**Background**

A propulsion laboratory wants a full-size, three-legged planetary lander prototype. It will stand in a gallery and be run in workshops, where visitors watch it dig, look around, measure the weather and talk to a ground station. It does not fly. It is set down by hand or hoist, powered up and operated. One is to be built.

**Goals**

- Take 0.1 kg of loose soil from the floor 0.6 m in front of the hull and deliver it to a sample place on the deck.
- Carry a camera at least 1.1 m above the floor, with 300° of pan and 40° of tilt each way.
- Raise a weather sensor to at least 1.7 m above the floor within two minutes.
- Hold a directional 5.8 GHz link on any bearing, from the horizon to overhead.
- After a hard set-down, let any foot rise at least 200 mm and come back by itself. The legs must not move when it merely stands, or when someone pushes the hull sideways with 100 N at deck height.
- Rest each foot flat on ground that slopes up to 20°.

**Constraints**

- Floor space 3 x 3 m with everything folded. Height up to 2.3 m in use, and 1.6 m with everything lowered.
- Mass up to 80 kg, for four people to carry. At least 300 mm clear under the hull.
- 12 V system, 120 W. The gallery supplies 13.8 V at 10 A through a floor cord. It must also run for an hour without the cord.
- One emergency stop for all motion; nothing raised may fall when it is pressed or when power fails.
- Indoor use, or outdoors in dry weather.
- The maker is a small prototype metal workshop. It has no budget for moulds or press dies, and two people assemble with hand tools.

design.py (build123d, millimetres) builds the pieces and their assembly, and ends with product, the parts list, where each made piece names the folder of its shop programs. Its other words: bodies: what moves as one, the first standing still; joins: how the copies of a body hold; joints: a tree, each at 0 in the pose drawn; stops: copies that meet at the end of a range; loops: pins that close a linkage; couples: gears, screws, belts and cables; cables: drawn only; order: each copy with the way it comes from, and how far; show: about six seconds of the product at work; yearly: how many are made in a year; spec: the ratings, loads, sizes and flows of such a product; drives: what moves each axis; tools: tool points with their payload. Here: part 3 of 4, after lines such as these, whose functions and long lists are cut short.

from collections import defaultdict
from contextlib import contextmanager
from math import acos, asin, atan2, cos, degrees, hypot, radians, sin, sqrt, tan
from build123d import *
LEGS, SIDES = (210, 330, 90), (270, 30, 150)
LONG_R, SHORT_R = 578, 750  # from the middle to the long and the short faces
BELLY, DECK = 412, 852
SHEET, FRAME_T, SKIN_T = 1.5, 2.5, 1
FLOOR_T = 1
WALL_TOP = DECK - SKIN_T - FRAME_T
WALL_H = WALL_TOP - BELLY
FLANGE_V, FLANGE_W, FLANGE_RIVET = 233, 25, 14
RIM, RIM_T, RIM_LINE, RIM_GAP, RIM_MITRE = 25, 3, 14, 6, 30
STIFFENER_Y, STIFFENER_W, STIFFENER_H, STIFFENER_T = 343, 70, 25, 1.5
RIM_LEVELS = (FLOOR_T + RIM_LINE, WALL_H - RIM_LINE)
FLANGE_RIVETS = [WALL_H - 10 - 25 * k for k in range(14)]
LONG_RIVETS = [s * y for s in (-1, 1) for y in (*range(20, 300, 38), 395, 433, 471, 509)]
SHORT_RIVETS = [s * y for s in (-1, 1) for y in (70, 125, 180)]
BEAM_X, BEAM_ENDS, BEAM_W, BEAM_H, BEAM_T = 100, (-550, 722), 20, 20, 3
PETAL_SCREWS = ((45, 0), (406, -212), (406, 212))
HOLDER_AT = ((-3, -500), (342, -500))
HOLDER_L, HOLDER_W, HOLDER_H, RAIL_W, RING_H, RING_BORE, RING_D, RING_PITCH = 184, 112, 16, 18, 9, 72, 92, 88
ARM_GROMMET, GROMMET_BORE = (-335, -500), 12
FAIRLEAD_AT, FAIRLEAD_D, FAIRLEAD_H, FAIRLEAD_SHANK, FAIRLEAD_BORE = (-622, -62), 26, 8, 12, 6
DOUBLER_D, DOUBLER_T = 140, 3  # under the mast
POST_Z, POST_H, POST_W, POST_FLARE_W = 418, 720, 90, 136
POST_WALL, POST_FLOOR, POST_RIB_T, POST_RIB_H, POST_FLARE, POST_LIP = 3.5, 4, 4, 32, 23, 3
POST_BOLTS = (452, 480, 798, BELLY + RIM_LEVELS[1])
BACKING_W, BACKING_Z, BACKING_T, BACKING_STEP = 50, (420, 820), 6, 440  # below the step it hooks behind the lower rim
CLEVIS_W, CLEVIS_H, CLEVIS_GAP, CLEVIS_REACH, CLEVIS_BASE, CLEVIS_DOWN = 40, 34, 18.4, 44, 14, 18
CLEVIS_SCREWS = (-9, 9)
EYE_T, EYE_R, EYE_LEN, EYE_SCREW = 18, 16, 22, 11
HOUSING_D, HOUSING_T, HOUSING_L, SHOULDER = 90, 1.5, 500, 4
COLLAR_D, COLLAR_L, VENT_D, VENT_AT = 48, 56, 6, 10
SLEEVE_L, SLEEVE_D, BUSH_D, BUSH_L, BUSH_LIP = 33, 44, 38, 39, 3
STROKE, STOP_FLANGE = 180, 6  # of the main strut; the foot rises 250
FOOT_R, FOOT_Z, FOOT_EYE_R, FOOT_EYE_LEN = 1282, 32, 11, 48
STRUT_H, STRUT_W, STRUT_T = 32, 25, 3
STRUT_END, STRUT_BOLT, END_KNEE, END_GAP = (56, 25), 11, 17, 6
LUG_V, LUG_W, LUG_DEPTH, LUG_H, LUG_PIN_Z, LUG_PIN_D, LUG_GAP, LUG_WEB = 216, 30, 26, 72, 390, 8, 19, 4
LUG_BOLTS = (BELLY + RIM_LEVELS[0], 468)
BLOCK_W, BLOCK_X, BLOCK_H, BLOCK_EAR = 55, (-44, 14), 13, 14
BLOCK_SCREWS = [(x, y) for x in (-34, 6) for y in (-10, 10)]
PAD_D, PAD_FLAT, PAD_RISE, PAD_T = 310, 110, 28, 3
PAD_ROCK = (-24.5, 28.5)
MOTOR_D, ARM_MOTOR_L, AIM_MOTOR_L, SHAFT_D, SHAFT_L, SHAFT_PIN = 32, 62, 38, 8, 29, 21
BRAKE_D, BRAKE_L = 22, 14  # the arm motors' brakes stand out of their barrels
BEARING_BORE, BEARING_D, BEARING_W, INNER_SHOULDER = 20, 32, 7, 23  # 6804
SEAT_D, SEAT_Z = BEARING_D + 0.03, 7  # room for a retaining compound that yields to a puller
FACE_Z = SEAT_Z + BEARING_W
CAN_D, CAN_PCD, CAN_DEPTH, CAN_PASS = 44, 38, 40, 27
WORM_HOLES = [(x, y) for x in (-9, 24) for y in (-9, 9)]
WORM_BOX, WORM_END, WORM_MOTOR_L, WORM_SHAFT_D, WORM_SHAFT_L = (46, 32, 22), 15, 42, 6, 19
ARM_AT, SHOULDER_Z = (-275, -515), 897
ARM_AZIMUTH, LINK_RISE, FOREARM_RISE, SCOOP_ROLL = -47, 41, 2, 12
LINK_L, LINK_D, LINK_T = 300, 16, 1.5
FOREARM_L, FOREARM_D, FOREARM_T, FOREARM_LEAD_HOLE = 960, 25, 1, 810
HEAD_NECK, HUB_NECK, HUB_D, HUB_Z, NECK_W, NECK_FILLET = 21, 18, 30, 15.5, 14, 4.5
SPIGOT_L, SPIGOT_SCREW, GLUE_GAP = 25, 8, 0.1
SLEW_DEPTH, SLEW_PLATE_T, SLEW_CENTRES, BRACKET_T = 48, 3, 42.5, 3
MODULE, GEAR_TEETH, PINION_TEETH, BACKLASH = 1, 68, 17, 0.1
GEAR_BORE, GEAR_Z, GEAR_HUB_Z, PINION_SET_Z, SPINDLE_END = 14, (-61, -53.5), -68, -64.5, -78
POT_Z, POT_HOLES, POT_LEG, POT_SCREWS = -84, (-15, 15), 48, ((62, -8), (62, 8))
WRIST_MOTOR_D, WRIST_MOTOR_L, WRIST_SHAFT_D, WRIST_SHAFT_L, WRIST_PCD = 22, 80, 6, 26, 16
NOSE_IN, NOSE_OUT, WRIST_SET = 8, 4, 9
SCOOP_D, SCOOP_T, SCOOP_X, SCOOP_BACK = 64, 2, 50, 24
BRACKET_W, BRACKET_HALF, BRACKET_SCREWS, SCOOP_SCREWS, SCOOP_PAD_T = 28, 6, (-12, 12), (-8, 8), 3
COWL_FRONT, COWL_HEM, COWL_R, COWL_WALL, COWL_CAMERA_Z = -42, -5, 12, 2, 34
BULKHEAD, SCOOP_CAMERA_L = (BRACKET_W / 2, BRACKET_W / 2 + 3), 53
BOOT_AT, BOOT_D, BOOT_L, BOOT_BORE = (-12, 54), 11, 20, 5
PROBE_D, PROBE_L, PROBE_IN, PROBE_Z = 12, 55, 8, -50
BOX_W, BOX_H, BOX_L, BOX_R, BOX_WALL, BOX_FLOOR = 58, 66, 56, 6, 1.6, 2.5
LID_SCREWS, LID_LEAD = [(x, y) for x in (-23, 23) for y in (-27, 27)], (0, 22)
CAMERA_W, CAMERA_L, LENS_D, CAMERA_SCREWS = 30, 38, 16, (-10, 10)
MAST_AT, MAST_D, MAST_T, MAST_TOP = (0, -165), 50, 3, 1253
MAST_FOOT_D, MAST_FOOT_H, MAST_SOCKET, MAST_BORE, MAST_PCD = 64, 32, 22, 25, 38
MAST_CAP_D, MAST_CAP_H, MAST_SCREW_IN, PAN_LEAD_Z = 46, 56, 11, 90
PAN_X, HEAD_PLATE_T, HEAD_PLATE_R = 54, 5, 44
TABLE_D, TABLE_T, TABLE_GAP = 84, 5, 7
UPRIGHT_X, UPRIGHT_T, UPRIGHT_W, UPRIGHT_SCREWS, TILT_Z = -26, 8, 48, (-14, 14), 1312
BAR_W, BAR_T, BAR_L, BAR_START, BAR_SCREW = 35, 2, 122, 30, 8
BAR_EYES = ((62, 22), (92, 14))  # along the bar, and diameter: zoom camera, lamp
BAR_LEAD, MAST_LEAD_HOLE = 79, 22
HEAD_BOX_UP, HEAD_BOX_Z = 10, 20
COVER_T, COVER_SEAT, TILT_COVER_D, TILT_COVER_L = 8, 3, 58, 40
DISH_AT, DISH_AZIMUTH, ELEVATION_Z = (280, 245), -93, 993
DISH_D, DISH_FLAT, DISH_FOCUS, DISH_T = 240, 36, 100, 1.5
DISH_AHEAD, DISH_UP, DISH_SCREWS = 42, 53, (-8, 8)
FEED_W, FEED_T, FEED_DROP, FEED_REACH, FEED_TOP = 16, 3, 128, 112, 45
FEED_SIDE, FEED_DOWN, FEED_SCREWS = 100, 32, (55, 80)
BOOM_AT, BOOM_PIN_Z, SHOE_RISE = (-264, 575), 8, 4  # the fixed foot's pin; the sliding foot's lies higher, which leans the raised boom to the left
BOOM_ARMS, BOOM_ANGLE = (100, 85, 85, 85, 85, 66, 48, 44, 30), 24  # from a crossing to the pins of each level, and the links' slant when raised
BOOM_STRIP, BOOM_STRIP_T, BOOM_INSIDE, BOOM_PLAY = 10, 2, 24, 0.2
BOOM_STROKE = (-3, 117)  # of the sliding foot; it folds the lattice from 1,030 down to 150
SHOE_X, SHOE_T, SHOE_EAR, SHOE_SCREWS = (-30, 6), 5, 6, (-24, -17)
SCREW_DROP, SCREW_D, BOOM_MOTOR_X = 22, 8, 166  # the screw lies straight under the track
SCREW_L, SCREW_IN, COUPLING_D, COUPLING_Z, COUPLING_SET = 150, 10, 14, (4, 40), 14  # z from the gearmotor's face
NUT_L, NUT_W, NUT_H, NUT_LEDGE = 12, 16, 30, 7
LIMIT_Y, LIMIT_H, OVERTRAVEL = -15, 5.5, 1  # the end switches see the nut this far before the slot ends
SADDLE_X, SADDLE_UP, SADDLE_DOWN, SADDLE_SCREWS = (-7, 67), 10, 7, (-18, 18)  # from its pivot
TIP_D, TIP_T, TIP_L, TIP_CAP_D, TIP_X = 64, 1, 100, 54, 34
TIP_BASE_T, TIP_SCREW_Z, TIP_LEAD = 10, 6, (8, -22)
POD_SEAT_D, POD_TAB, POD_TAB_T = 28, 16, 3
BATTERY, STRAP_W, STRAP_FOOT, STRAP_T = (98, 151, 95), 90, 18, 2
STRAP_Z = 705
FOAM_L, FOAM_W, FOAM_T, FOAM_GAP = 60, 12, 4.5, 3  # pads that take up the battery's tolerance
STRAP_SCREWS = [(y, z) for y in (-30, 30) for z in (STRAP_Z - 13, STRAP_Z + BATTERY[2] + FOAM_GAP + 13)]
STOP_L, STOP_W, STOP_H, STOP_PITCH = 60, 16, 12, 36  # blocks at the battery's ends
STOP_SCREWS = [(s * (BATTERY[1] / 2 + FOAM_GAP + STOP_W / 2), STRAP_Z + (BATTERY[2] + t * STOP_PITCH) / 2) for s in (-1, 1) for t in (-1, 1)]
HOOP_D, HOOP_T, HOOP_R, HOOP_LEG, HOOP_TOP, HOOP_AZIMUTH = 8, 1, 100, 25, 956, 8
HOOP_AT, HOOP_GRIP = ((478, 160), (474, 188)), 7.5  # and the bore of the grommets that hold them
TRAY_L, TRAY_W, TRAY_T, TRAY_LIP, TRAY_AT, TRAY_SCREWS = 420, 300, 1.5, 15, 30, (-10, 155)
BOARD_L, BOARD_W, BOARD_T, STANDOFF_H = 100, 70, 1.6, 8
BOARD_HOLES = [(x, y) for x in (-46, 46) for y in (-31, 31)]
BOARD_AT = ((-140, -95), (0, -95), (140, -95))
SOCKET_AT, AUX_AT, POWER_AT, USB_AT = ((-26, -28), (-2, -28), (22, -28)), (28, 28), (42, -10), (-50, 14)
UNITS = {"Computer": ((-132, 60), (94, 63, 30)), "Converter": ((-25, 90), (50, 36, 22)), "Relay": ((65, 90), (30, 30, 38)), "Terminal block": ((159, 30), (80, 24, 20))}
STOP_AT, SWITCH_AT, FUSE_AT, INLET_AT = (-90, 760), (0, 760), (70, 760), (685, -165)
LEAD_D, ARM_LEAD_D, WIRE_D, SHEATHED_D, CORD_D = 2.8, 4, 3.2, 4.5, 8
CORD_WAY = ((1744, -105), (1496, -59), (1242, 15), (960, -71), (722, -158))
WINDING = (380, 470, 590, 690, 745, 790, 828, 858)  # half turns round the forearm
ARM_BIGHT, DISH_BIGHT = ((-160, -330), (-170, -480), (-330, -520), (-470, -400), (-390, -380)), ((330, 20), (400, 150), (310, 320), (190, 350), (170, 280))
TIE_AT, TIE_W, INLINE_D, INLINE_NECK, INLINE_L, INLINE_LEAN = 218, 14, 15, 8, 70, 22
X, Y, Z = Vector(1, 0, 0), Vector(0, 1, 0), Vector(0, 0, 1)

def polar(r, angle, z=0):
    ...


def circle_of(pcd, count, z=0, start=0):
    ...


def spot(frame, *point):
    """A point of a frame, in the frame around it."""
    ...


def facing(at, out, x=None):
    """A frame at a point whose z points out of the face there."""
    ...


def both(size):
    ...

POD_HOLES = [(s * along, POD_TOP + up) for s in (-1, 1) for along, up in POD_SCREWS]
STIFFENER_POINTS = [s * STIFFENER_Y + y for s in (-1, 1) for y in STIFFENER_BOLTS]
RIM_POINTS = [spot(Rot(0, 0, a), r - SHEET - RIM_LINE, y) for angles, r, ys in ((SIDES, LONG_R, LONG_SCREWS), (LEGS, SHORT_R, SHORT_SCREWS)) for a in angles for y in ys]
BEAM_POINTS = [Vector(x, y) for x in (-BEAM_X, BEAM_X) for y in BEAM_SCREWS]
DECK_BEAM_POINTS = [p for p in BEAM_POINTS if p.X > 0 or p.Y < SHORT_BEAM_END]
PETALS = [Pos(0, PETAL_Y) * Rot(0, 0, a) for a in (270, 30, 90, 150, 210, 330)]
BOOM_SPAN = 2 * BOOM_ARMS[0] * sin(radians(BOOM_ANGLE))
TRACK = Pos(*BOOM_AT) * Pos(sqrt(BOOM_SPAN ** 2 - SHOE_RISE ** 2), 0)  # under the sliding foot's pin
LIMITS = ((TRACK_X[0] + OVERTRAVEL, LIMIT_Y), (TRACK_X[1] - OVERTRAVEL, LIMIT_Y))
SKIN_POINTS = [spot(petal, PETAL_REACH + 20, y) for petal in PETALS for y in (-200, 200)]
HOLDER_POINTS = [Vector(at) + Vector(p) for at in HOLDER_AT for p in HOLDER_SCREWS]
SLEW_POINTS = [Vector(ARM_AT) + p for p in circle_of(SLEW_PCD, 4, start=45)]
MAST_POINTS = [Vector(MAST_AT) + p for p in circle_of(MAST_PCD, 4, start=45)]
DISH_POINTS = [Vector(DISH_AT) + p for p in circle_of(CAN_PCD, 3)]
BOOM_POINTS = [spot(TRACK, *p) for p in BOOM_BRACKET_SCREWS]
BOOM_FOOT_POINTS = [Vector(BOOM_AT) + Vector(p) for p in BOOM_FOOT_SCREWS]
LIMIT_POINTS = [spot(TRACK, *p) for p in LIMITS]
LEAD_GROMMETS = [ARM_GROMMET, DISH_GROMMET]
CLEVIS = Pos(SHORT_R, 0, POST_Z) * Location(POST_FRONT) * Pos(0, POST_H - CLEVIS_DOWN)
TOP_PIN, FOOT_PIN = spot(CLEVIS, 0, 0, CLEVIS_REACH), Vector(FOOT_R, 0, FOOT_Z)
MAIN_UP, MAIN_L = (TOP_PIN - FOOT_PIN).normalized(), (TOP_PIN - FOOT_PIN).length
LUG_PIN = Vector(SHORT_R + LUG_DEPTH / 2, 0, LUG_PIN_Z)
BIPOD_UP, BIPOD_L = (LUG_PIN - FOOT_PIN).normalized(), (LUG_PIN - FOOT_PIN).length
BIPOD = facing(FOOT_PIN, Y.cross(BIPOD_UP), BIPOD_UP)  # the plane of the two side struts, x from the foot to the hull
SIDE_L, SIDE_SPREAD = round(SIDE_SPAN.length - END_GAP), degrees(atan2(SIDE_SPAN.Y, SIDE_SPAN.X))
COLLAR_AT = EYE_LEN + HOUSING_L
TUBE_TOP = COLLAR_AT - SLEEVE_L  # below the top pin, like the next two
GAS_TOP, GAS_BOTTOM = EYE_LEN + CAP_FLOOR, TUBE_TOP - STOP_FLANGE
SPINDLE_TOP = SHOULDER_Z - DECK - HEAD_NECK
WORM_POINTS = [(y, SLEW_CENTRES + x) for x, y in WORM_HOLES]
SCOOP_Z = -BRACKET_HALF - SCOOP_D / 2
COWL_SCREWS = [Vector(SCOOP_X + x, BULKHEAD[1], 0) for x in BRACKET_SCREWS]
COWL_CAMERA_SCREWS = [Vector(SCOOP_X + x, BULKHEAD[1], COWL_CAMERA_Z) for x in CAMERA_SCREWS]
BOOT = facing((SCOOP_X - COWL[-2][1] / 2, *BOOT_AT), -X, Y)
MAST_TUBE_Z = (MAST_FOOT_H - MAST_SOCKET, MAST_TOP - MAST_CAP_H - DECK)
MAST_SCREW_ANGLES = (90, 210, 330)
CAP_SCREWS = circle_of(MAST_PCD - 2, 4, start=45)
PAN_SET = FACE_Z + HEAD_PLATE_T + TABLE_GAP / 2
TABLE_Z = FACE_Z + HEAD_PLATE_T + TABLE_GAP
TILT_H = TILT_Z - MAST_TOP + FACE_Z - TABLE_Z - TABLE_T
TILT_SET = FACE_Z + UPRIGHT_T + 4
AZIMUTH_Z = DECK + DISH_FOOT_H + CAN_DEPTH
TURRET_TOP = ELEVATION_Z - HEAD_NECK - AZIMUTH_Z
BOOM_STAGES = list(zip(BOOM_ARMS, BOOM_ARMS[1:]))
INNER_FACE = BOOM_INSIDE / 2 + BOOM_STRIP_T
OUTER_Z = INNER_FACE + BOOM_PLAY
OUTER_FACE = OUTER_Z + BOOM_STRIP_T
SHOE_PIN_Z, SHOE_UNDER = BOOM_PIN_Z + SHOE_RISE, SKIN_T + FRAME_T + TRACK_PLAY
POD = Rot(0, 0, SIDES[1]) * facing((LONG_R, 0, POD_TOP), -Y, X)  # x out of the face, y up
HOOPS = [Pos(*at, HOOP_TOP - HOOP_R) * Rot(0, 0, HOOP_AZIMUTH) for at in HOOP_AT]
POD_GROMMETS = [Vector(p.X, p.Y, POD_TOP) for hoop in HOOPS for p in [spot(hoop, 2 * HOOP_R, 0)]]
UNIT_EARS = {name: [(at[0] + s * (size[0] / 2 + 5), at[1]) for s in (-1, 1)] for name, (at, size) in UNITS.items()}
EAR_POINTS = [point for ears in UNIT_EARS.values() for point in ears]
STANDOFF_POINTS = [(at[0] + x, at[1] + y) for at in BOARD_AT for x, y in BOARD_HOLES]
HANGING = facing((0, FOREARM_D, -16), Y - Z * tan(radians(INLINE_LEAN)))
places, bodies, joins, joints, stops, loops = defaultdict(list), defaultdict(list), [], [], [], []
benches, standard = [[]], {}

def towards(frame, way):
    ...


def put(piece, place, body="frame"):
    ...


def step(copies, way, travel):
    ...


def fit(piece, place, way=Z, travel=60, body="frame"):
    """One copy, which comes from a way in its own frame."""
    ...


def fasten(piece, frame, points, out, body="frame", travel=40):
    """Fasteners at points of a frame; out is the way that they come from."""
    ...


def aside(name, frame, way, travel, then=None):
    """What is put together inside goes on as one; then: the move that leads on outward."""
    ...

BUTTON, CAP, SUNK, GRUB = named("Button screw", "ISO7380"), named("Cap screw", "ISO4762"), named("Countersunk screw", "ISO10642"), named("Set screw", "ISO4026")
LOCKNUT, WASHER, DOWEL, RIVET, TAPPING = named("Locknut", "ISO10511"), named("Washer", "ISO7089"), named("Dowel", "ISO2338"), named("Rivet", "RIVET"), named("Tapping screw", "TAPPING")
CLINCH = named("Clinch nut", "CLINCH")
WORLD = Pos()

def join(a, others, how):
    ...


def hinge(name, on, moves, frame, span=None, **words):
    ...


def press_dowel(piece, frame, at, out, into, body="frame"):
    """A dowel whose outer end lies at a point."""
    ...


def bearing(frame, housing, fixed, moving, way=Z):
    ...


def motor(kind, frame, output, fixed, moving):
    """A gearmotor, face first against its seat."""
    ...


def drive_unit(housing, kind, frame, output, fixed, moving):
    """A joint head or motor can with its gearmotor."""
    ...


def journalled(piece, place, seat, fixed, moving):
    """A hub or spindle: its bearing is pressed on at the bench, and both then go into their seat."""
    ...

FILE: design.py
def hull():
    longs, shorts = ([Rot(0, 0, a) * Pos(r, 0, BELLY) for a in angles] for angles, r in ((SIDES, LONG_R), (LEGS, SHORT_R)))
    lower, upper = facing((-SHEET, 0, FLOOR_T), Z, Y), facing((-SHEET, 0, WALL_H), -Z, -Y)
    fit("Floor", Pos(0, 0, BELLY))
    for x in (-BEAM_X, BEAM_X):
        fit("Beam", Pos(x, 0, BELLY + FLOOR_T))
    for long, short in zip(longs, shorts):
        fit("Long rim", long * lower)
        fit("Lower short rim", short * lower)
    fasten(BUTTON("M3x5"), Pos(0, 0, BELLY), RIM_POINTS + BEAM_POINTS, -Z)
    for face in shorts:
        fit("Short panel", face, X)
        fit("Upper short rim", face * upper, Y)
        fasten(RIVET("3.2x4.5"), face, [(0, y, z) for y in SHORT_RIVETS for z in RIM_LEVELS], X)
    for face, panel in zip(longs, ("Front panel", "Pod panel", "Switch panel")):
        sheet = fit(panel, face, X)
        if panel == "Pod panel":
            join(sheet, fasten(CLINCH("M4"), face, [(-SHEET, y, z - BELLY) for y, z in STRAP_SCREWS], -X), "press")
            join(sheet, fasten(CLINCH("M3"), face, [(-SHEET, y, z - BELLY) for y, z in POD_HOLES], -X), "press")
        fit("Long rim", face * upper, -Z)
        fasten(RIVET("3.2x4.5"), face, [(0, y, z) for y in LONG_RIVETS for z in RIM_LEVELS], X)
        for s in (-1, 1):
            fit("Stiffener", face * Pos(0, s * STIFFENER_Y) * Rot(0, 0, -90), Y)
        fasten(BUTTON("M5x16"), face, [(STIFFENER_T, y, z) for y in STIFFENER_POINTS for z in RIM_LEVELS], X)
        fasten(LOCKNUT("M5"), face, [(-SHEET - RIM_T, y, z) for y in STIFFENER_POINTS for z in RIM_LEVELS], -X)
    for face in shorts:
        for s in (-1, 1):
            fasten(RIVET("3.2x3"), face, [(FLANGE_RIVET, s * (FLANGE_V + SHEET), z) for z in FLANGE_RIVETS], Y * s, travel=15)
    return longs


def main_strut(n, main):
    """The lower tube slides in the collar's bushes, against a gas spring in the housing."""
    name, upper, lower = f"leg {n} stroke", f"housing {n}", f"lower tube {n}"
    sleeve, head, foot = main * Pos(0, 0, -COLLAR_AT), main * Pos(0, 0, -GAS_BOTTOM), main * Pos(0, 0, -MAIN_L)
    fit("Foot eye", foot, body=lower)
    plug = fit("Tube plug", foot * Pos(0, 0, FOOT_EYE_LEN), body=lower)
    tube = fit("Lower tube", foot * Pos(0, 0, FOOT_EYE_LEN + SHOULDER), body=lower)
    with aside(f"sleeve {n}", main, Z, 150):
        collar = fit("Collar", sleeve, body=upper)
        join(collar, [fit("Strut bush", sleeve * Pos(0, 0, z), Z, 100, upper) for z in (BUSH_LIP - COLLAR_L, SLEEVE_L - BUSH_L)], "press")
    join(tube, [plug, flange := fit("Tube head", main * Pos(0, 0, -TUBE_TOP), body=lower)], "glue")
    join(buffer := fit("Strut buffer", head, body=lower), flange, "glue")
    step(spring := [put("Gas spring body", main * Pos(0, 0, -GAS_TOP), upper), put("Gas spring rod", head, lower)], towards(main, Z), 60)
    housing = fit("Strut housing", sleeve * Pos(0, 0, SHOULDER), Z, HOUSING_L, upper)
    with aside(f"strut top {n}", main, Z, 40):
        cap = fit("Housing cap", main * Pos(0, 0, -EYE_LEN), body=upper)
        fit("Strut eye", main, body=upper)
        fasten(SUNK("M5x16"), main, [(s * EYE_SCREW, 0, -GAS_TOP) for s in (-1, 1)], -Z, upper)
    join(housing, [collar, cap], "glue")
    # Standing, the lander loads each strut with 330 N, so that the spring's 600 N keep it at full length; a landing pushes it in.
    joints.append({"name": name, "type": "slide", "on": upper, "moves": lower, "at": sleeve.position, "axis": towards(main, Z), "range": [0, STROKE], "holds_by": spring})
    stops.extend([{"joint": name, "at": 0, "between": [flange, collar]}, {"joint": name, "at": STROKE, "between": [buffer, spring[0]]}])
    return upper, lower


def bipod(body, plane):
    """Two side struts, bonded and bolted to the knuckle and to their cranked ends."""
    knuckle, struts = fit("Knuckle", plane, body=body), []
    for s in (1, -1):
        side = plane * facing((STRUT_END[0], s * STRUT_END[1]), polar(1, s * (SIDE_SPREAD + 90)), polar(1, s * SIDE_SPREAD))
        struts.append(fit("Side strut", side, X, body=body))
        step([end := put("Strut end", plane * facing((BIPOD_L, s * LUG_V), Z * s, -X), body)], towards(side, X), 60)
        join(struts[-1], [knuckle, end], "glue")
        fasten(BUTTON("M6x35"), side, [(x, 0, STRUT_W / 2) for x in (STRUT_BOLT, SIDE_L - STRUT_BOLT)], Z, body)
        fasten(LOCKNUT("M6"), side, [(x, 0, -STRUT_W / 2) for x in (STRUT_BOLT, SIDE_L - STRUT_BOLT)], -Z, body, 11)
    return knuckle, struts[0]


def leg(n, frame):
    wall = frame * Pos(SHORT_R, 0)
    fit("Backing plate", wall * facing((-SHEET - BACKING_T, 0, BELLY), X, Y), -Z)
    fit("Post", wall * Pos(0, 0, POST_Z), X)
    fasten(BUTTON("M6x20"), wall, [(POST_FLOOR, 0, z) for z in POST_BOLTS], X, travel=90)
    fasten(LOCKNUT("M6"), wall, [(-SHEET - (BACKING_T if z < BACKING_Z[1] else RIM_T), 0, z) for z in POST_BOLTS], -X)
    clevis = fit("Clevis", frame * CLEVIS)
    fasten(CAP("M6x25"), frame * CLEVIS, [(0, y, CLEVIS_BASE) for y in CLEVIS_SCREWS], Z, travel=80)
    lugs = {s: fit("Corner lug", wall * Pos(0, s * LUG_V, BELLY), X) for s in (-1, 1)}
    fasten(CAP("M6x35"), wall, [(LUG_DEPTH - 4, s * LUG_V, z) for s in (-1, 1) for z in LUG_BOLTS], X)
    fasten(WASHER("M6"), wall, [(-SHEET, s * LUG_V, LUG_BOLTS[1]) for s in (-1, 1)], -X)
    fasten(LOCKNUT("M6"), wall, [(-SHEET - t, s * LUG_V, z) for s in (-1, 1) for z, t in zip(LUG_BOLTS, (RIM_T, 1.6))], -X, travel=25)
    with aside(sides := f"bipod {n}", frame, -BIPOD_UP, 60):
        knuckle, strut = bipod(sides, frame * BIPOD)
    for s, lug in lugs.items():
        press_dowel(DOWEL("8x30"), frame, LUG_PIN + Y * s * (LUG_V + LUG_W / 2), Y * s, lug)
    with aside(f"main strut {n}", frame, X, 120):
        upper, lower = main_strut(n, frame * facing(TOP_PIN, MAIN_UP, Y.cross(MAIN_UP)))
    press_dowel(DOWEL("10x40"), frame * CLEVIS, (CLEVIS_W / 2, 0, CLEVIS_REACH), X, clevis)
    pad, sole = f"pad {n}", frame * Pos(FOOT_R, 0)
    with aside(pad, frame, -Z, 60):
        dished = fit("Footpad", sole, body=pad)
        foot = fit("Foot block", sole * Pos(0, 0, PAD_T), body=pad)
        fasten(SUNK("M4x12"), sole, BLOCK_SCREWS, -Z, pad)
    press_dowel(DOWEL("10x55"), sole, (0, BLOCK_W / 2, FOOT_Z), Y, knuckle, sides)
    hinge(f"leg {n} post pin", "frame", upper, frame * facing(TOP_PIN, Y))
    hinge(f"leg {n} lug pins", "frame", sides, frame * facing(LUG_PIN + Y * LUG_V, Y))
    loops.append({"between": [lower, sides], "at": spot(frame, FOOT_PIN), "axis": towards(frame, Y)})
    # The ground turns the pad as the lander is set down.
    hinge(name := f"pad {n} rock", sides, pad, frame * facing(FOOT_PIN, Y), PAD_ROCK, holds_by="load")
    stops.extend({"joint": name, "at": at, "between": pair} for at, pair in zip(PAD_ROCK, ([foot, knuckle], [dished, strut])))


TRAY = Pos(0, TRAY_AT, BELLY + FLOOR_T + BEAM_H)
BOARDS = [TRAY * Pos(*at, STANDOFF_H) for at in BOARD_AT]
STRAP = Rot(0, 0, SIDES[1]) * facing((LONG_R, 0, STRAP_Z), -Y, X)
PANEL = Rot(0, 0, SIDES[2]) * facing((LONG_R, 0, 0), X, Y)  # x along the face, y up


def electrics(pod_face):
    with aside("tray", TRAY, Z, 500):
        tray = fit("Tray", TRAY * facing((0, 0, 0), X, Y))
        step(posts := [put("Standoff", TRAY * Pos(p)) for p in STANDOFF_POINTS], -Z, 20)
        join(tray, posts + fasten(CLINCH("M3"), TRAY, EAR_POINTS, -Z), "press")
        for name, (at, size) in UNITS.items():
            fit(name, TRAY * Pos(*at, TRAY_T))
            fasten(BUTTON("M3x6"), TRAY * Pos(0, 0, TRAY_T + 2), UNIT_EARS[name], Z)
        for board in BOARDS:
            fit("Drive board", board)
            fasten(BUTTON("M3x6"), board * Pos(0, 0, BOARD_T), BOARD_HOLES, Z)
    fasten(BUTTON("M3x5"), TRAY, [(x, y - TRAY_AT, TRAY_T) for x in (-BEAM_X, BEAM_X) for y in TRAY_SCREWS], Z)
    fasten("Cord gland", WORLD, [(*INLET_AT, BELLY)], -Z)
    fasten("Gland nut", WORLD, [(*INLET_AT, BELLY + FLOOR_T)], Z)
    for part, at in (("Stop button", STOP_AT), ("Main switch", SWITCH_AT), ("Fuse holder", FUSE_AT)):
        fit(part, PANEL * Pos(at), travel=70)
        fasten(f"{part} ring", PANEL, [(*at, -SHEET)], -Z, travel=70)
    for s in (-1, 1):
        stop = STRAP * facing((0, BATTERY[2] / 2, s * (BATTERY[1] / 2 + FOAM_GAP)), X, Y * s)
        join(fit("Battery stop", stop), fit("Battery pad", stop * facing((0, 0, STOP_H / 2), -Y, X), travel=30), "glue")
    fasten(BUTTON("M4x12"), pod_face, [(-SHEET, y, z - BELLY) for y, z in STOP_SCREWS], -X)
    fit("Battery", STRAP, X)
    with aside("strap", STRAP, X, 120):
        pads = [facing((BATTERY[0] + FOAM_GAP, BATTERY[2] / 2, z), -X, Y) for z in both(FOAM_L)] + [facing((BATTERY[0] / 2, BATTERY[2] + FOAM_GAP, 0), -Y, Z)]
        join(fit("Battery strap", STRAP, X), [fit("Battery pad", STRAP * pad, travel=30) for pad in pads], "glue")
    fasten(BUTTON("M4x6"), pod_face, [(STRAP_T, y, z - BELLY) for y, z in STRAP_SCREWS], X, travel=120)
    for shell in ("Front pod shell", "Rear pod shell"):
        fit(shell, POD, X, 200)
    fasten(BUTTON("M3x8"), pod_face, [(POD_TAB_T, y, z - BELLY) for y, z in POD_HOLES], X, travel=200)
    return fasten("Pod grommet", WORLD, POD_GROMMETS, Z)


def deck():
    top = Pos(0, 0, DECK)
    join(fit("Deck frame", Pos(0, 0, WALL_TOP)), fit("Mast doubler", Pos(*MAST_AT, WALL_TOP - DOUBLER_T), -Z), "glue")
    for name, place in (("Deck skin", WORLD), ("Front skin", WORLD), *zip(("Mast petal", "Dish petal", *["Petal"] * 4), PETALS)):
        fit(name, Pos(0, 0, DECK - SKIN_T) * place)
    fasten(BUTTON("M2.5x4"), top, [spot(petal, *p) for petal in PETALS for p in PETAL_SCREWS] + SKIN_POINTS, Z)
    for x, beam in ((-BEAM_X, "Short beam"), (BEAM_X, "Beam")):
        fit(beam, Pos(x, 0, WALL_TOP) * Rot(0, 180, 0))
    fasten(BUTTON("M3x8"), top, DECK_BEAM_POINTS, Z)
    join(fit("Fairlead", top * Pos(FAIRLEAD_AT)), "Deck skin-1", "glue")
    for at in HOLDER_AT:
        fit("Sample holder", top * Pos(at))
    fasten(BUTTON("M2.5x20"), top * Pos(0, 0, HOLDER_H), HOLDER_POINTS, Z)
    fasten("Deck grommet", top, LEAD_GROMMETS, Z)
    return fasten("Hoop grommet", top, HOOP_AT, Z)


SLEW_BASE = Pos(*ARM_AT, DECK)
SLEW = SLEW_BASE * Rot(0, 0, ARM_AZIMUTH)
SHOULDER_HEAD = SLEW * facing((0, -FACE_Z / 2, SHOULDER_Z - DECK), Y, -Z)
LINK = SHOULDER_HEAD * Rot(0, 0, 90 + LINK_RISE)
ELBOW_HEAD = LINK * Pos(LINK_L, 0, HUB_Z + (NECK_W - FACE_Z) / 2) * Rot(0, 0, 180)
ELBOW_HUB = ELBOW_HEAD * Rot(0, 0, -LINK_RISE - FOREARM_RISE)
FOREARM = ELBOW_HUB * facing((0, 0, HUB_Z + FOREARM_D / 2), X, -Z)  # z along the tube, y below it
NOSE = FOREARM * Pos(0, 0, FOREARM_L)
WRIST_MOTOR = NOSE * Pos(0, 0, -NOSE_IN)
SCOOP = NOSE * facing((0, 0, NOSE_OUT), -Y, Z) * Rot(SCOOP_ROLL, 0, 0)
SCOOP_CAMERA = SCOOP * facing((SCOOP_X, BULKHEAD[0], COWL_CAMERA_Z), -Y, X)
PROBE = SCOOP * facing((SCOOP_X, SCOOP_BACK - PROBE_IN, PROBE_Z), Y)
INLINE = FOREARM * Pos(0, 0, TIE_AT) * HANGING
SLEW_MOTOR = SLEW_BASE * facing((0, SLEW_CENTRES, -SLEW_DEPTH), -Z, Y)
PINION = SLEW_BASE * Pos(0, SLEW_CENTRES) * Rot(0, 0, 270 - 180 / PINION_TEETH + GEAR_TEETH / PINION_TEETH * (90 - ARM_AZIMUTH))
POT = SLEW_BASE * Pos(0, 0, POT_Z)

def slew():
    under = SLEW_BASE * Pos(0, 0, -SLEW_DEPTH - SLEW_PLATE_T)
    with aside("slew bearing", SLEW, Z, 100):
        housing = fit("Slew housing", SLEW_BASE)
        rings = [bearing(SLEW_BASE * Pos(0, 0, z), housing, "frame", "turret", way) for z, way in ((0, Z), (-SLEW_DEPTH, -Z))]
        join(fit("Slew spindle", SLEW, travel=100, body="turret"), rings, "press")
    fasten(BUTTON("M4x16"), Pos(0, 0, DECK + BEARING_W), SLEW_POINTS, Z)
    fasten(LOCKNUT("M4"), Pos(0, 0, WALL_TOP), SLEW_POINTS, -Z, travel=60)
    with aside("slew motor", SLEW, -Z, 60):
        fit("Slew plate", under)
        pair = motor("Slew gearmotor", SLEW_MOTOR, PINION * facing((0, 0, -SLEW_DEPTH), -Z, X), "frame", "slew pinion")
        fasten(BUTTON("M3x8"), under, WORM_POINTS, -Z)
    fasten(BUTTON("M3x8"), under, circle_of(CAN_PCD, 3), -Z)
    with aside("slew gear", SLEW, -Z, 60):
        gear = fit("Slew gear", SLEW, body="turret")
        clutch = fit("Tolerance ring", SLEW * Pos(0, 0, GEAR_HUB_Z), -Z, body="turret")
    join(clutch, [gear, "Slew spindle-1"], "press")
    fit("Slew pinion", PINION, -Z, body="slew pinion")
    fasten(GRUB("M3x4"), PINION, [(WORM_SHAFT_D / 2 + 3.5, 0, PINION_SET_Z)], X, "slew pinion", 10)
    fit("Sensor bracket", SLEW_BASE * facing((0, 0, 0), -Y, X), -Y)
    fasten(BUTTON("M3x6"), under * Pos(0, 0, -BRACKET_T), POT_SCREWS, -Z)
    step([put("Potentiometer case", POT), put("Potentiometer shaft", SLEW * Pos(0, 0, POT_Z) * Rot(0, 0, 90), "turret")], -Z, 40)
    fasten(BUTTON("M3x5"), POT, [(x, 0, -2) for x in POT_HOLES], -Z)
    fasten(GRUB("M3x4"), SLEW, [(0, WORM_SHAFT_D / 2 + 3.5, SPINDLE_END + 4)], Y, "turret", 10)
    hinge("slew", "frame", "turret", SLEW, [-130, 50])
    hinge("slew pinion", "frame", "slew pinion", PINION)
    return pair


def arm():
    with aside("shoulder", SLEW, Z, 60):
        head, shoulder = drive_unit("Joint head", "Arm gearmotor", SHOULDER_HEAD, LINK, "turret", "link")
        join(fit("Barrel", SHOULDER_HEAD, -Z, 80, "turret"), head, "glue")
    join(head, "Slew spindle-1", "glue")
    fasten(BUTTON("M3x12"), SLEW, [(-INNER_SHOULDER / 2, 0, SPINDLE_TOP - SPIGOT_SCREW)], -X, "turret")
    hub_copy = journalled("Shoulder hub", LINK, head, "turret", "link")
    press_dowel("Hardened dowel 3x30", LINK, (0, HUB_D / 2, SHAFT_PIN), Y, hub_copy, "link")
    tube = fit("Link tube", along := LINK * facing((0, 0, HUB_Z + NECK_W / 2), X, -Z), body="link")
    with aside("elbow", along, Z, 60):
        head, elbow = drive_unit("Joint head", "Arm gearmotor", ELBOW_HEAD, ELBOW_HUB, "link", "forearm")
        join(fit("Barrel", ELBOW_HEAD, -Z, 80, "link"), head, "glue")
    join(tube, [hub_copy, head], "glue")
    fasten(BUTTON("M3x10"), along, [(0, LINK_D / 2, z) for z in (HUB_NECK + SPIGOT_SCREW, LINK_L - HEAD_NECK - SPIGOT_SCREW)], Y, "link", 15)
    hub_copy = journalled("Elbow hub", ELBOW_HUB, head, "link", "forearm")
    press_dowel("Hardened dowel 3x30", ELBOW_HUB, (0, HUB_D / 2, SHAFT_PIN), Y, hub_copy, "forearm")
    join(fit("Forearm tube", FOREARM, body="forearm"), hub_copy, "glue")
    fasten(BUTTON("M3x10"), FOREARM, [(0, FOREARM_D / 2, HUB_NECK + SPIGOT_SCREW)], Y, "forearm", 15)
    fasten("Forearm grommet", FOREARM, [(0, -FOREARM_D / 2, FOREARM_LEAD_HOLE)], -Y, "forearm")
    with aside("wrist", NOSE, Z, 110):
        fit("Wrist nose", NOSE, body="forearm")
        wrist = motor("Wrist gearmotor", WRIST_MOTOR, SCOOP * facing((-NOSE_IN - NOSE_OUT, 0, 0), X, Z), "forearm", "scoop")
        fasten(CAP("M2x12"), NOSE, circle_of(WRIST_PCD, 2), Z, "forearm")
    for s in (-1, 1):
        fasten(BUTTON("M2.5x5"), NOSE, [(0, s * FOREARM_D / 2, -NOSE_IN / 2)], Y * s, "forearm")
    with aside("scoop", SCOOP, X, 40):
        fit("Wrist bracket", SCOOP, body="scoop")
        fit("Scoop", SCOOP * Pos(SCOOP_X, 0, SCOOP_Z), -Z, body="scoop")
        fasten(BUTTON("M3x20"), SCOOP, [(SCOOP_X, y, BRACKET_HALF) for y in SCOOP_SCREWS], Z, "scoop")
        for y in SCOOP_SCREWS[::-1]:  # through the mouth
            locknut = put(LOCKNUT("M3"), SCOOP * facing((SCOOP_X, y, -BRACKET_HALF - SCOOP_PAD_T), -Z), "scoop")
            benches[-1].append({"put": [locknut], "path": [towards(SCOOP, -Z * 12), towards(SCOOP, -Y * 130)]})
    fasten(GRUB("M3x4"), SCOOP, [(WRIST_SET, 0, WRIST_SHAFT_D / 2 + 3.5)], Z, "scoop")
    with aside("cowl", SCOOP, Z, 120):
        cowl = fit("Wrist cowl", SCOOP, body="scoop")
        fit("Scoop camera", SCOOP_CAMERA, -Y, 130, "scoop")
        fasten(BUTTON("M3x8"), SCOOP, COWL_CAMERA_SCREWS, Y, "scoop", 60)
    fasten(BUTTON("M3x10"), SCOOP, COWL_SCREWS, Y, "scoop", 60)
    join(fit("Soil thermometer", PROBE, body="scoop"), cowl, "glue")
    plug = fit("Inline plug", INLINE, Z, 30, "forearm")
    benches[-1].append({"put": [tie := put("Lead tie", FOREARM * Pos(0, 0, TIE_AT), "forearm")], "in_place": "tied"})
    join(tie, ["Forearm tube-1", plug], "tie")
    # The controller keeps shoulder and elbow from the pairs of angles that bring the forearm to the hull.
    hinge("shoulder", "turret", "link", LINK, [-LINK_RISE, 170 - LINK_RISE])
    hinge("elbow", "link", "forearm", ELBOW_HUB * Rot(180, 0, 0), [30 - LINK_RISE - FOREARM_RISE, 180 - LINK_RISE - FOREARM_RISE])
    hinge("wrist", "forearm", "scoop", NOSE, [-150, 150])
    return shoulder, elbow, wrist


MAST = Pos(*MAST_AT, DECK)
MAST_CAP = MAST * Pos(0, 0, MAST_TUBE_Z[1])
PAN = Pos(MAST_AT[0] + PAN_X, MAST_AT[1], MAST_TOP - FACE_Z)
TILT = PAN * facing((UPRIGHT_X - FACE_Z, 0, TABLE_Z + TABLE_T + TILT_H), X, Z)
BAR = TILT * Pos(0, 0, BAR_START)
HEAD_BOX = BAR * facing((HEAD_BOX_UP, -HEAD_BOX_Z, BAR_L + BOX_W / 2), Y, Z)
ON_FLAT = SHAFT_D / 2 - 0.5


def covered_can(cover, frame, fixed, moving):
    can, pair = drive_unit("Motor can", "Aiming gearmotor", frame, frame, fixed, moving)
    fit(cover, end := frame * Pos(0, 0, -CAN_DEPTH), -Z, body=fixed)
    fasten(BUTTON("M3x8"), end, circle_of(CAN_PCD, 3, -COVER_SEAT), -Z, fixed)
    return can, pair


def mast():
    fit("Mast foot", MAST)
    fasten(BUTTON("M5x16"), Pos(0, 0, WALL_TOP - DOUBLER_T), MAST_POINTS, -Z)
    fit("Mast tube", MAST)
    fasten("Mast grommet", MAST, [(MAST_D / 2, 0, PAN_LEAD_Z)], X)
    fit("Mast cap", MAST_CAP)
    for a in MAST_SCREW_ANGLES:
        fasten(BUTTON("M3x8"), MAST, [polar(MAST_FOOT_D / 2 - 3, a, MAST_TUBE_Z[0] + MAST_SCREW_IN), polar(MAST_D / 2, a, MAST_TUBE_Z[1] - MAST_SCREW_IN)], polar(1, a))
    fit("Head plate", plate := MAST_CAP * Pos(0, 0, MAST_CAP_H))
    fasten(BUTTON("M4x12"), plate * Pos(0, 0, HEAD_PLATE_T), CAP_SCREWS, Z)
    with aside("pan drive", PAN, -Z, 60):
        can, pan = covered_can("Pan cover", PAN, "frame", "head")
        ring_in = bearing(PAN * Pos(0, 0, SEAT_Z), can, "frame", "head")
    fasten(BUTTON("M3x10"), PAN, circle_of(CAN_PCD, 3, FACE_Z + HEAD_PLATE_T), Z)
    with aside("turntable", PAN, Z, 60):
        join(fit("Turntable", PAN, body="head"), ring_in, "glue")
        fit("Upright", TILT * Pos(0, 0, FACE_Z), X, body="head")
        fasten(BUTTON("M4x12"), PAN, [(UPRIGHT_X + UPRIGHT_T / 2, y, TABLE_Z) for y in UPRIGHT_SCREWS], -Z, "head")
    fasten(GRUB("M4x8"), PAN, [(ON_FLAT + 8, 0, PAN_SET)], X, "head", 60)
    with aside("tilt drive", TILT, -Z, 60):
        can, tilt = covered_can("Tilt cover", TILT, "head", "camera bar")
        ring_in = bearing(TILT * Pos(0, 0, SEAT_Z), can, "head", "camera bar")
    fasten(BUTTON("M3x12"), TILT, circle_of(CAN_PCD, 3, FACE_Z + UPRIGHT_T), Z, "head")
    join(fit("Tilt hub", TILT, body="camera bar"), ring_in, "glue")
    fasten(GRUB("M4x8"), TILT, [(ON_FLAT + 8, 0, TILT_SET)], X, "camera bar")
    with aside("camera bar", BAR, Z, 60):
        fit("Camera bar", BAR, body="camera bar")
        fasten("Bar grommet", BAR, [(-BAR_W / 2, 0, BAR_LEAD)], -X, "camera bar")
        for name, (z, d) in zip(("Zoom camera", "Lamp"), BAR_EYES):
            fit(name, BAR * facing((0, BAR_T - BAR_W / 2, z), Y), body="camera bar")
        fasten(BUTTON("M3x8"), BAR, [(0, -BAR_W / 2, z) for z, d in BAR_EYES], -Y, "camera bar")
        fit("Head camera housing", HEAD_BOX, X, body="camera bar")
        with aside("head camera", HEAD_BOX, -Z, 70):
            fit("Camera lid", HEAD_BOX, body="camera bar")
            fasten("Lid grommet", HEAD_BOX, [(*LID_LEAD, -SKIN_T)], -Z, "camera bar")
            fit("Camera", HEAD_BOX, body="camera bar")
            fasten(BUTTON("M3x6"), HEAD_BOX, [(x, 0, -SKIN_T) for x in CAMERA_SCREWS], -Z, "camera bar")
        fasten(TAPPING("2.9x9.5"), HEAD_BOX * Pos(0, 0, -SKIN_T), LID_SCREWS, -Z, "camera bar")
        for s in (-1, 1):
            fasten(TAPPING("2.9x9.5"), BAR, [(s * BAR_W / 2, 0, BAR_L - BAR_SCREW)], X * s, "camera bar")
    for s in (-1, 1):
        fasten(BUTTON("M4x8"), BAR, [(s * BAR_W / 2, 0, BAR_SCREW)], X * s, "camera bar", 12)
    hinge("pan", "frame", "head", PAN, [-170, 170])
    hinge("tilt", "head", "camera bar", TILT, [-45, 45])
    return pan, tilt


AZIMUTH = Pos(*DISH_AT, AZIMUTH_Z)
DISH_TURRET = AZIMUTH * Rot(0, 0, DISH_AZIMUTH)
ELEVATION_HEAD = DISH_TURRET * facing((0, FACE_Z / 2, ELEVATION_Z - AZIMUTH_Z), -Y, -Z)
ELEVATION = ELEVATION_HEAD * Rot(0, 0, 90)
FEED = ELEVATION * Pos(DISH_AHEAD, DISH_UP, HUB_Z + NECK_W / 2)
PATCH = FEED * facing((FEED_REACH - FEED_T - SKIN_T, 0, 0), -X, Z)  # y up


def dish():
    fit("Dish foot", Pos(*DISH_AT, DECK))
    with aside("dish pedestal", AZIMUTH, Z, 60):
        can, azimuth = drive_unit("Motor can", "Aiming gearmotor", AZIMUTH, DISH_TURRET, "frame", "dish turret")
    fasten(BUTTON("M3x30"), Pos(0, 0, WALL_TOP), DISH_POINTS, -Z)
    journalled("Dish spindle", DISH_TURRET, can, "frame", "dish turret")
    fasten(GRUB("M4x8"), DISH_TURRET, [(ON_FLAT + 8, 0, SHAFT_PIN)], X, "dish turret")
    with aside("dish joint", AZIMUTH, Z, 60):
        head, elevation = drive_unit("Joint head", "Aiming gearmotor", ELEVATION_HEAD, ELEVATION * Rot(0, 0, 180), "dish turret", "dish")
        join(fit("Dish barrel", ELEVATION_HEAD, -Z, body="dish turret"), head, "glue")
    join(head, "Dish spindle-1", "glue")
    fasten(BUTTON("M3x12"), DISH_TURRET, [(INNER_SHOULDER / 2, 0, TURRET_TOP - SPIGOT_SCREW)], X, "dish turret")
    journalled("Dish arm", ELEVATION, head, "dish turret", "dish")
    fasten(GRUB("M4x10"), ELEVATION, [(-ON_FLAT - 10, 0, HUB_Z + NECK_W / 2)], -X, "dish")
    fit("Feed arm", FEED, X, body="dish")
    fit("Dish", FEED * facing((FEED_T, 0, 0), X, -Z), travel=30, body="dish")
    fasten(BUTTON("M4x12"), FEED, [(FEED_T + DISH_T, y, 0) for y in DISH_SCREWS], X, "dish")
    plate = fit("Feed plate", FEED * facing((FEED_REACH - FEED_T - SKIN_T, -FEED_DOWN, 0), X, -Z), Y, 200, "dish")
    fasten(RIVET("3.2x4"), FEED, [(FEED_REACH, -y, 0) for y in FEED_SCREWS], X, "dish")
    join(fit("Patch antenna", PATCH, Z, 30, "dish"), plate, "glue")
    hinge("dish azimuth", "frame", "dish turret", AZIMUTH, [-180, 180])
    hinge("dish elevation", "dish turret", "dish", ELEVATION, [0, 90])
    return azimuth, elevation


STAGES = len(BOOM_STAGES)
SLANT = polar(1, 90 - BOOM_ANGLE)
BOOM_LEVELS = [sum(map(sum, BOOM_STAGES[:j])) * SLANT.Y for j in range(STAGES + 1)]
LATTICE = facing((*BOOM_AT, DECK + BOOM_PIN_Z), -Y, X) * Rot(0, 0, degrees(asin(SHOE_RISE / BOOM_SPAN))) * Pos(BOOM_SPAN / 2, 0)  # y up the boom, z along its pins
CROSSINGS = [LATTICE * Pos(0, level + arm * SLANT.Y) for level, arm in zip(BOOM_LEVELS, BOOM_ARMS[:-1])]
BOOM_MOTOR = TRACK * facing((BOOM_MOTOR_X, 0, WALL_TOP - SCREW_DROP), -X, Y)


def boom_pin(level, side):
    return LATTICE * Pos(side * BOOM_ARMS[level] * SLANT.X, BOOM_LEVELS[level])


SADDLE = Pos(boom_pin(STAGES, -1).position)
TIP = SADDLE * Pos(TIP_X, 0, SADDLE_UP + SHEET)


def lattice(inner, outer):
    """Laid up layer by layer. An outer link rises to the right, and an inner one to the left."""
    def layer(kind, bodies, slant, z, way):
        links = [put(f"{kind} link {sum(arms)}", at * Pos(0, 0, z) * Rot(0, 0, 90 + slant), body) for arms, at, body in zip(BOOM_STAGES, CROSSINGS, bodies)]
        step(links, towards(LATTICE, way), 40)
        return links

    joints_at = [(boom_pin(j, side), outer[j - (side > 0)]) for j in range(1, STAGES) for side in (-1, 1)]
    rear = layer("Inner", inner, BOOM_ANGLE, -INNER_FACE, Z)
    step(pins := [put("Crossing pin", at, body) for at, body in zip(CROSSINGS, inner)], towards(LATTICE, Z), 40)
    step([put("Boom pin", at, body) for at, body in joints_at], towards(LATTICE, Z), 40)
    inner_links = list(zip(rear, layer("Inner", inner, BOOM_ANGLE, BOOM_INSIDE / 2, Z)))
    for pin, links in zip(pins, inner_links):
        join(pin, links, "press")
    outer_links = list(zip(layer("Outer", outer, -BOOM_ANGLE, -OUTER_FACE, -Z), layer("Outer", outer, -BOOM_ANGLE, OUTER_Z, Z)))
    for out in (Z, -Z):
        step([put(BUTTON("M3x6"), at * facing(out * OUTER_FACE, out), body) for at, body in joints_at], towards(LATTICE, out), 20)
    return inner_links, outer_links


def boom_drive():
    """A gearmotor under the deck turns the screw, whose nut draws the shoe toward the fixed foot."""
    # The track is bare of paint on both faces. It, the screw and all pins of the lattice are greased with PTFE grease.
    shoe = TRACK * Pos(0, 0, DECK)
    fit("Boom shoe", shoe, body="boom shoe")
    with aside("boom drive", TRACK, -Z, 60):
        fit("Boom bracket", TRACK * facing((0, 0, WALL_TOP), -Y, X))
        pair = motor("Boom gearmotor", BOOM_MOTOR, BOOM_MOTOR, "frame", "boom screw")
        fasten(BUTTON("M3x8"), BOOM_MOTOR * Pos(0, 0, BRACKET_T), WORM_HOLES, Z)
        fit("Thrust washer", BOOM_MOTOR * Pos(0, 0, BRACKET_T))
        coupling = fit("Screw coupling", BOOM_MOTOR, body="boom screw")
        fasten(GRUB("M3x4"), BOOM_MOTOR, [(WORM_SHAFT_D / 2 + 3.5, 0, COUPLING_SET)], X, "boom screw", 15)
        join(fit("Boom screw", BOOM_MOTOR * Pos(0, 0, COUPLING_Z[1] - SCREW_IN + SCREW_L), body="boom screw"), coupling, "glue")
        fit("Boom nut", under := shoe * Pos(0, 0, -SHOE_UNDER), -X, body="boom shoe")
    fasten(BUTTON("M3x14"), under, [(x, 0, -NUT_LEDGE) for x in SHOE_SCREWS], -Z, "boom shoe")
    fasten(BUTTON("M3x8"), Pos(0, 0, DECK), BOOM_POINTS, Z)
    for at in LIMITS:
        fit("Limit switch", TRACK * facing((*at, WALL_TOP), -Z, X))
    fasten(BUTTON("M2.5x8"), Pos(0, 0, WALL_TOP - LIMIT_H), LIMIT_POINTS, -Z)
    joints.append({"name": "boom", "type": "slide", "on": "frame", "moves": "boom shoe", "at": shoe.position, "axis": X, "range": BOOM_STROKE})
    hinge("boom screw", "frame", "boom screw", BOOM_MOTOR)
    return pair


def weather_can(body):
    fit("Can base", TIP, body=body)
    fasten("Can grommet", TIP, [TIP_LEAD], -Z, body)
    fit("Can saddle", SADDLE * facing((0, 0, 0), X, Y), -Y, body=body)
    fasten(BUTTON("M3x5"), TIP, [(x, 0, -SHEET) for x in SADDLE_SCREWS], -Z, body)
    fit("Weather sensor", TIP * Pos(0, 0, 3), body=body)
    fasten(BUTTON("M3x10"), TIP, [(0, 0, -SHEET)], -Z, body)
    join(fit("Can tube", TIP * Pos(0, 0, 2), travel=80, body=body), fit("Can cap", TIP * Pos(0, 0, 2 + TIP_L), body=body), "glue")
    for s in (-1, 1):
        fasten(BUTTON("M2.5x4"), TIP, [(s * TIP_D / 2, 0, TIP_SCREW_Z)], X * s, body)


def boom():
    inner, outer = ([f"boom {kind} {j + 1}" for j in range(STAGES)] for kind in ("inner", "outer"))
    pair = boom_drive()
    fit("Boom foot", Pos(*BOOM_AT, DECK))
    fasten(BUTTON("M3x10"), Pos(0, 0, WALL_TOP), BOOM_FOOT_POINTS, -Z)
    with aside("lattice", WORLD, Z, 60):
        inner_links, outer_links = lattice(inner, outer)
    with aside("weather can", WORLD, Z, 40):
        weather_can("can")
    for level, side, length, links, body in ((0, -1, 32, outer_links[0], outer[0]), (0, 1, 28, inner_links[0], inner[0]), (STAGES, -1, 40, inner_links[-1], inner[-1]), (STAGES, 1, 40, outer_links[-1], outer[-1])):
        press_dowel(DOWEL(f"5x{length}"), boom_pin(level, side), Z * length / 2, Z, links, body)
    for j, (left, right) in enumerate(zip(["frame", *inner[:-1]], ["boom shoe", *outer[:-1]])):
        hinge(outer[j], left, outer[j], boom_pin(j, -1))
        hinge(inner[j], right, inner[j], boom_pin(j, 1))
        loops.append({"between": [inner[j], outer[j]], "at": CROSSINGS[j].position, "axis": Y})
    hinge("can pivot", inner[-1], "can", boom_pin(STAGES, -1))
    loops.append({"between": ["can", outer[-1]], "type": "slot", "along": X, "at": boom_pin(STAGES, 1).position, "axis": Y})
    return pair


long_faces = hull()
for number, angle in enumerate(LEGS, 1):
    leg(number, Rot(0, 0, angle))
pod_grommets = electrics(long_faces[1])
with aside("deck", WORLD, Z, 400):
    deck_grommets = deck()
    motors = dict(zip(("slew", "shoulder", "elbow", "wrist", "pan", "tilt", "dish azimuth", "dish elevation", "boom"), (slew(), *arm(), *mast(), *dish(), boom())))
fasten(BUTTON("M3x8"), Pos(0, 0, DECK), RIM_POINTS, Z)
for hoop, *ends in zip(HOOPS, deck_grommets, pod_grommets):
    join(fit("Hoop", hoop), ends, "press")

# ---------------------------------------------------------------- Cables

cables = []
RED, ORANGE, GOLD, GREY, DARK = "#c8301c plastic", "#e0601c plastic", "#c89a2c plastic", "#b8b8b0 plastic", "black rubber"
IN_GROMMET = circle_of(GROMMET_BORE - ARM_LEAD_D - 0.2, 5, start=54)


def on(frame, *points, body="frame"):
    """Points of a cable's way in a frame; a fourth member fixes its direction there."""
    return [(body, spot(frame, *p[:3]), towards(frame, p[3]) if p[3:] else None) for p in points]


def back(way):
    return [(body, at, heading and -heading) for body, at, heading in way[::-1]]


def cable(d, finish, *stretches):
    way = [point for stretch in stretches for point in stretch]
    chords = [(b[1] - a[1]).normalized() for a, b in zip(way, way[1:])]
    smooth = [a + b for a, b in zip([chords[0], *chords], [*chords, chords[-1]])]
    cables.append({"d": d, "finish": finish, "through": [[body, at, (heading or free).normalized()] for (body, at, heading), free in zip(way, smooth)]})


def leaves(frame, at, out, run=20, body="frame"):
    """A cable leaves a terminal square to its face."""
    return on(frame, (*at, out), (*(Vector(at) + out * run), out), body=body)


def socket(board, at):
    return leaves(BOARDS[board], (*at, BOARD_T + 7), Z, 45)


def terminal(name, x, y=0):
    at, size = UNITS[name]
    return leaves(TRAY * Pos(*at, TRAY_T), (x, y, size[2]), Z, 25)


def clamp(way, side):
    """One of the terminal block's ten ways, on its near or far side."""
    return terminal("Terminal block", 7.62 * (way - 5.5), 7 * side)


def port(number):
    return terminal("Computer", 11 * (number - 4.5), 22)


def lug(at, length, side):
    return leaves(PANEL * Pos(at), (3 * side, 0, -length), -Z, 40)


def through_deck(at, offset=(0, 0)):
    return on(Pos(*at, DECK) * Pos(offset), (0, 0, -110, Z), (0, 0, 4, Z))


def bight(way, k):
    """Spare lead that lies on the hull's floor. It draws up through the grommet as the joints above unfold."""
    headings = [Vector(b) - Vector(a) for a, b in zip([way[0], *way], [*way[1:], way[-1]])]
    return on(Pos(0, 0, BELLY + 6 + 5 * k), *[(*p, 0, heading) for p, heading in zip(way, headings)])


def motor_back(frame, length, body="frame", run=6, beside=(0, 0)):
    return back(leaves(frame, (*beside, -length), -Z, run, body))


def worm_back(frame):
    return back(leaves(frame, (WORM_BOX[0] - WORM_END + WORM_MOTOR_L, 0, -WORM_BOX[2] / 2 - 1.5), X))


def along_forearm(side, winding=WINDING):
    """Across the link or from the inline plug, under the forearm and then wound round it."""
    r, x = (FOREARM_D + LEAD_D) / 2 + 0.4, (LEAD_D + 0.1) * side
    if side > 0:
        way = on(INLINE, (0, 0, 0, -Z), body="forearm")
    else:
        way = on(LINK, (113, -28, 38 - x), (190, 12, 36 - x), body="link") + on(FOREARM, (x, 36, 88), (x, r, 114, Z), body="forearm")
    way += on(FOREARM, (x, r, TIE_AT - 2, Z), (x, r, 300, Z), body="forearm")
    for k, (start, end) in enumerate(zip(winding, winding[1:])):
        for quarter in (0, 1):
            angle = 90 + 180 * k + 90 * quarter
            way += on(FOREARM, (*polar(r, angle, start + (end - start) * quarter / 2 + 6 * side), polar(3.14 * r, angle + 90, end - start)), body="forearm")
    return way


def up_the_mast(k):
    x, y, z = circle_of(7, 4, start=45)[k]
    return on(MAST, (x, y, -110, Z), (x, y, MAST_TUBE_Z[1], Z)) + on(MAST_CAP, (x, 18, MAST_LEAD_HOLE - y, Y), (x, 30, MAST_LEAD_HOLE - y, Y))


def power():
    cable(CORD_D, DARK, on(Pos(0, 0, CORD_D / 2), *[(*p, 0) for p in CORD_WAY]), on(Pos(INLET_AT), (0, 0, 42, Z), (0, 0, BELLY + 30, Z), (-150, 60, BELLY + 130)), back(clamp(2.5, -1)))  # its cores go to ways 2 and 3
    for hoop, x, way, finish in zip(HOOPS, (28, 73), (1, 4), (RED, DARK)):
        arch = [(HOOP_R - HOOP_R * cos(a), 0, HOOP_R * sin(a), Vector(sin(a), 0, cos(a))) for a in map(radians, range(0, 181, 30))]
        cable(SHEATHED_D, finish, clamp(way, -1), on(hoop, (0, 0, -130, Z), *arch, (2 * HOOP_R, 0, -HOOP_LEG, -Z)), on(STRAP, (x + 25, BATTERY[2] + 8, 105), (x, BATTERY[2] + 4, 63, -Z)))
    cable(WIRE_D, RED, clamp(1, 1), back(lug(FUSE_AT, 32, 1)))
    cable(WIRE_D, RED, lug(FUSE_AT, 32, -1), back(lug(SWITCH_AT, 30, 1)))
    cable(WIRE_D, RED, lug(SWITCH_AT, 30, -1), back(clamp(7, 1)))
    cable(2, RED, clamp(8, 1), back(lug(STOP_AT, 48, 1)))
    cable(2, RED, lug(STOP_AT, 48, -1), back(terminal("Relay", -8, 8)))
    cable(2, DARK, terminal("Relay", -8, -8), back(clamp(3, 1)))
    cable(WIRE_D, RED, clamp(7, -1), back(terminal("Relay", 8, -8)))
    cable(WIRE_D, RED, terminal("Relay", 8, 8), back(clamp(10, 1)))
    for way, side, finish in (((8, -1), 1, RED), ((4, 1), -1, DARK)):
        cable(2, finish, clamp(*way), back(terminal("Converter", 18, 6 * side)))
        cable(2, finish, terminal("Converter", -18, 6 * side), back(terminal("Computer", 40, 6 * side - 15)))
    for k, (board, (along, across)) in enumerate(zip(BOARDS, ((0, 1), (0, -1), (1, -1)))):
        for way, side, finish in ((9, 1, RED), (5, -1, DARK)):
            cable(2.6, finish, clamp(way + along, across), back(leaves(board, (POWER_AT[0], POWER_AT[1] + 2.54 * side, BOARD_T + 12), Z, 30)))
        cable(LEAD_D, DARK, port(k + 1), on(board, (USB_AT[0] - 24, USB_AT[1] + 20, 60)), back(leaves(board, (*USB_AT, BOARD_T + 5), -X, 8)))


def arm_leads():
    cable(LEAD_D, GREY, socket(0, SOCKET_AT[2]), worm_back(SLEW_MOTOR))
    cable(LEAD_D, GREY, socket(0, AUX_AT), motor_back(POT, 14, run=30))
    up = [bight(ARM_BIGHT, k) + through_deck(ARM_GROMMET, p) for k, p in enumerate(IN_GROMMET)]
    rim = (BRAKE_D + MOTOR_D) / 4
    cable(ARM_LEAD_D, ORANGE, socket(0, SOCKET_AT[1]), up[2], on(SHOULDER_HEAD, (12, 42, -64), (3, 28, -79), body="turret"), motor_back(SHOULDER_HEAD, ARM_MOTOR_L, "turret", 3, (0, rim)))
    cable(ARM_LEAD_D, ORANGE, socket(1, SOCKET_AT[1]), up[1], on(LINK, (100, -32, 30), (190, -11, 22, X), (240, -11, 20, X), body="link"),
          on(ELBOW_HEAD, (39, 8, -20, -Z), (38, 2, -66, -Z), (rim + 12, 0, -78, -X), body="link"), motor_back(ELBOW_HEAD, ARM_MOTOR_L, "link", 3, (rim, 0)))
    cable(LEAD_D, ORANGE, socket(1, SOCKET_AT[0]), up[4], along_forearm(-1, WINDING[:-2]),
          on(FOREARM, (0, -20, FOREARM_LEAD_HOLE - 11), (0, -FOREARM_D / 2, FOREARM_LEAD_HOLE, 3 * Y + Z), body="forearm"), motor_back(WRIST_MOTOR, WRIST_MOTOR_L, "forearm", 20))
    cable(LEAD_D, GREY, port(4), up[3], on(LINK, (55, -18, 42), body="link"), on(INLINE, (0, 0, INLINE_L, -Z), body="forearm"))
    cable(LEAD_D, ORANGE, along_forearm(1), on(FOREARM, (-3, -20, WINDING[-1] + 12), (-28, -34, FOREARM_L - 72), (-22, -50, FOREARM_L - 38), body="forearm"),
          on(SCOOP * BOOT, (0, 0, BOOT_L + 6, -Z), (0, 0, -6, -Z), body="scoop"), on(SCOOP, (SCOOP_X - 8, BOOT_AT[0], COWL_CAMERA_Z + CAMERA_W / 2, X - Z), body="scoop"))
    cable(LEAD_D, ORANGE, socket(1, (AUX_AT[0] + 2, AUX_AT[1])), up[0], along_forearm(0), on(FOREARM, (-8, -14, WINDING[-1] + 14), (-22, 5, FOREARM_L - 70), (-50, 45, FOREARM_L - 50), body="forearm"),
          on(SCOOP, (15, 92, PROBE_Z - 5), body="scoop"), back(leaves(PROBE, (0, 0, PROBE_L), Z, 10, "scoop")))


def mast_leads():
    plug = on(MAST, (36, 0, PAN_LEAD_Z + 20, X + 3 * Z), (46, 0, PAN_LEAD_Z + 50, X + 3 * Z))
    cable(LEAD_D, GREY, socket(0, SOCKET_AT[0]), on(MAST, (8, 0, -110, Z), (8, 0, PAN_LEAD_Z - 20, Z), (MAST_D / 2, 0, PAN_LEAD_Z, 3 * X + Z)), plug, on(PAN, (16, 0, -170)), motor_back(PAN, AIM_MOTOR_L, run=16))
    cable(14, GOLD, plug)  # the pan lead's plug in its foil
    loop = lambda k: on(MAST_CAP, (50, 48 + 3.2 * k, -15), (140, 22 + 3.2 * k, 5))
    cable(LEAD_D, GREY, socket(1, SOCKET_AT[2]), up_the_mast(1), on(MAST_CAP, (15, 75, -5), (45, 95, 45)), on(TILT, (-10, -62, 10), (-3, -36, -48), (0, -10, -60, Y), body="head"), motor_back(TILT, AIM_MOTOR_L, "head", 12))
    for k, (source, (z, d), side) in enumerate(zip((port(5), terminal("Converter", -18, 14)), BAR_EYES, (-1, 1))):
        cable(LEAD_D, RED, source, up_the_mast(2 + k), loop(k), on(BAR, (-45, 0, BAR_LEAD + 12 + 1.6 * side), (-BAR_W / 2, 0, BAR_LEAD + 1.5 * side, X), (0, 0, z - side * d / 2, X + Z * side), body="camera bar"))
    cable(LEAD_D, RED, port(6), up_the_mast(0), loop(2), on(HEAD_BOX, (-35, -15, -18), (-12, LID_LEAD[1], -20), (*LID_LEAD, -8, Z), (*LID_LEAD, 3, Z), (0, CAMERA_W / 2, 22, Z - Y), body="camera bar"))
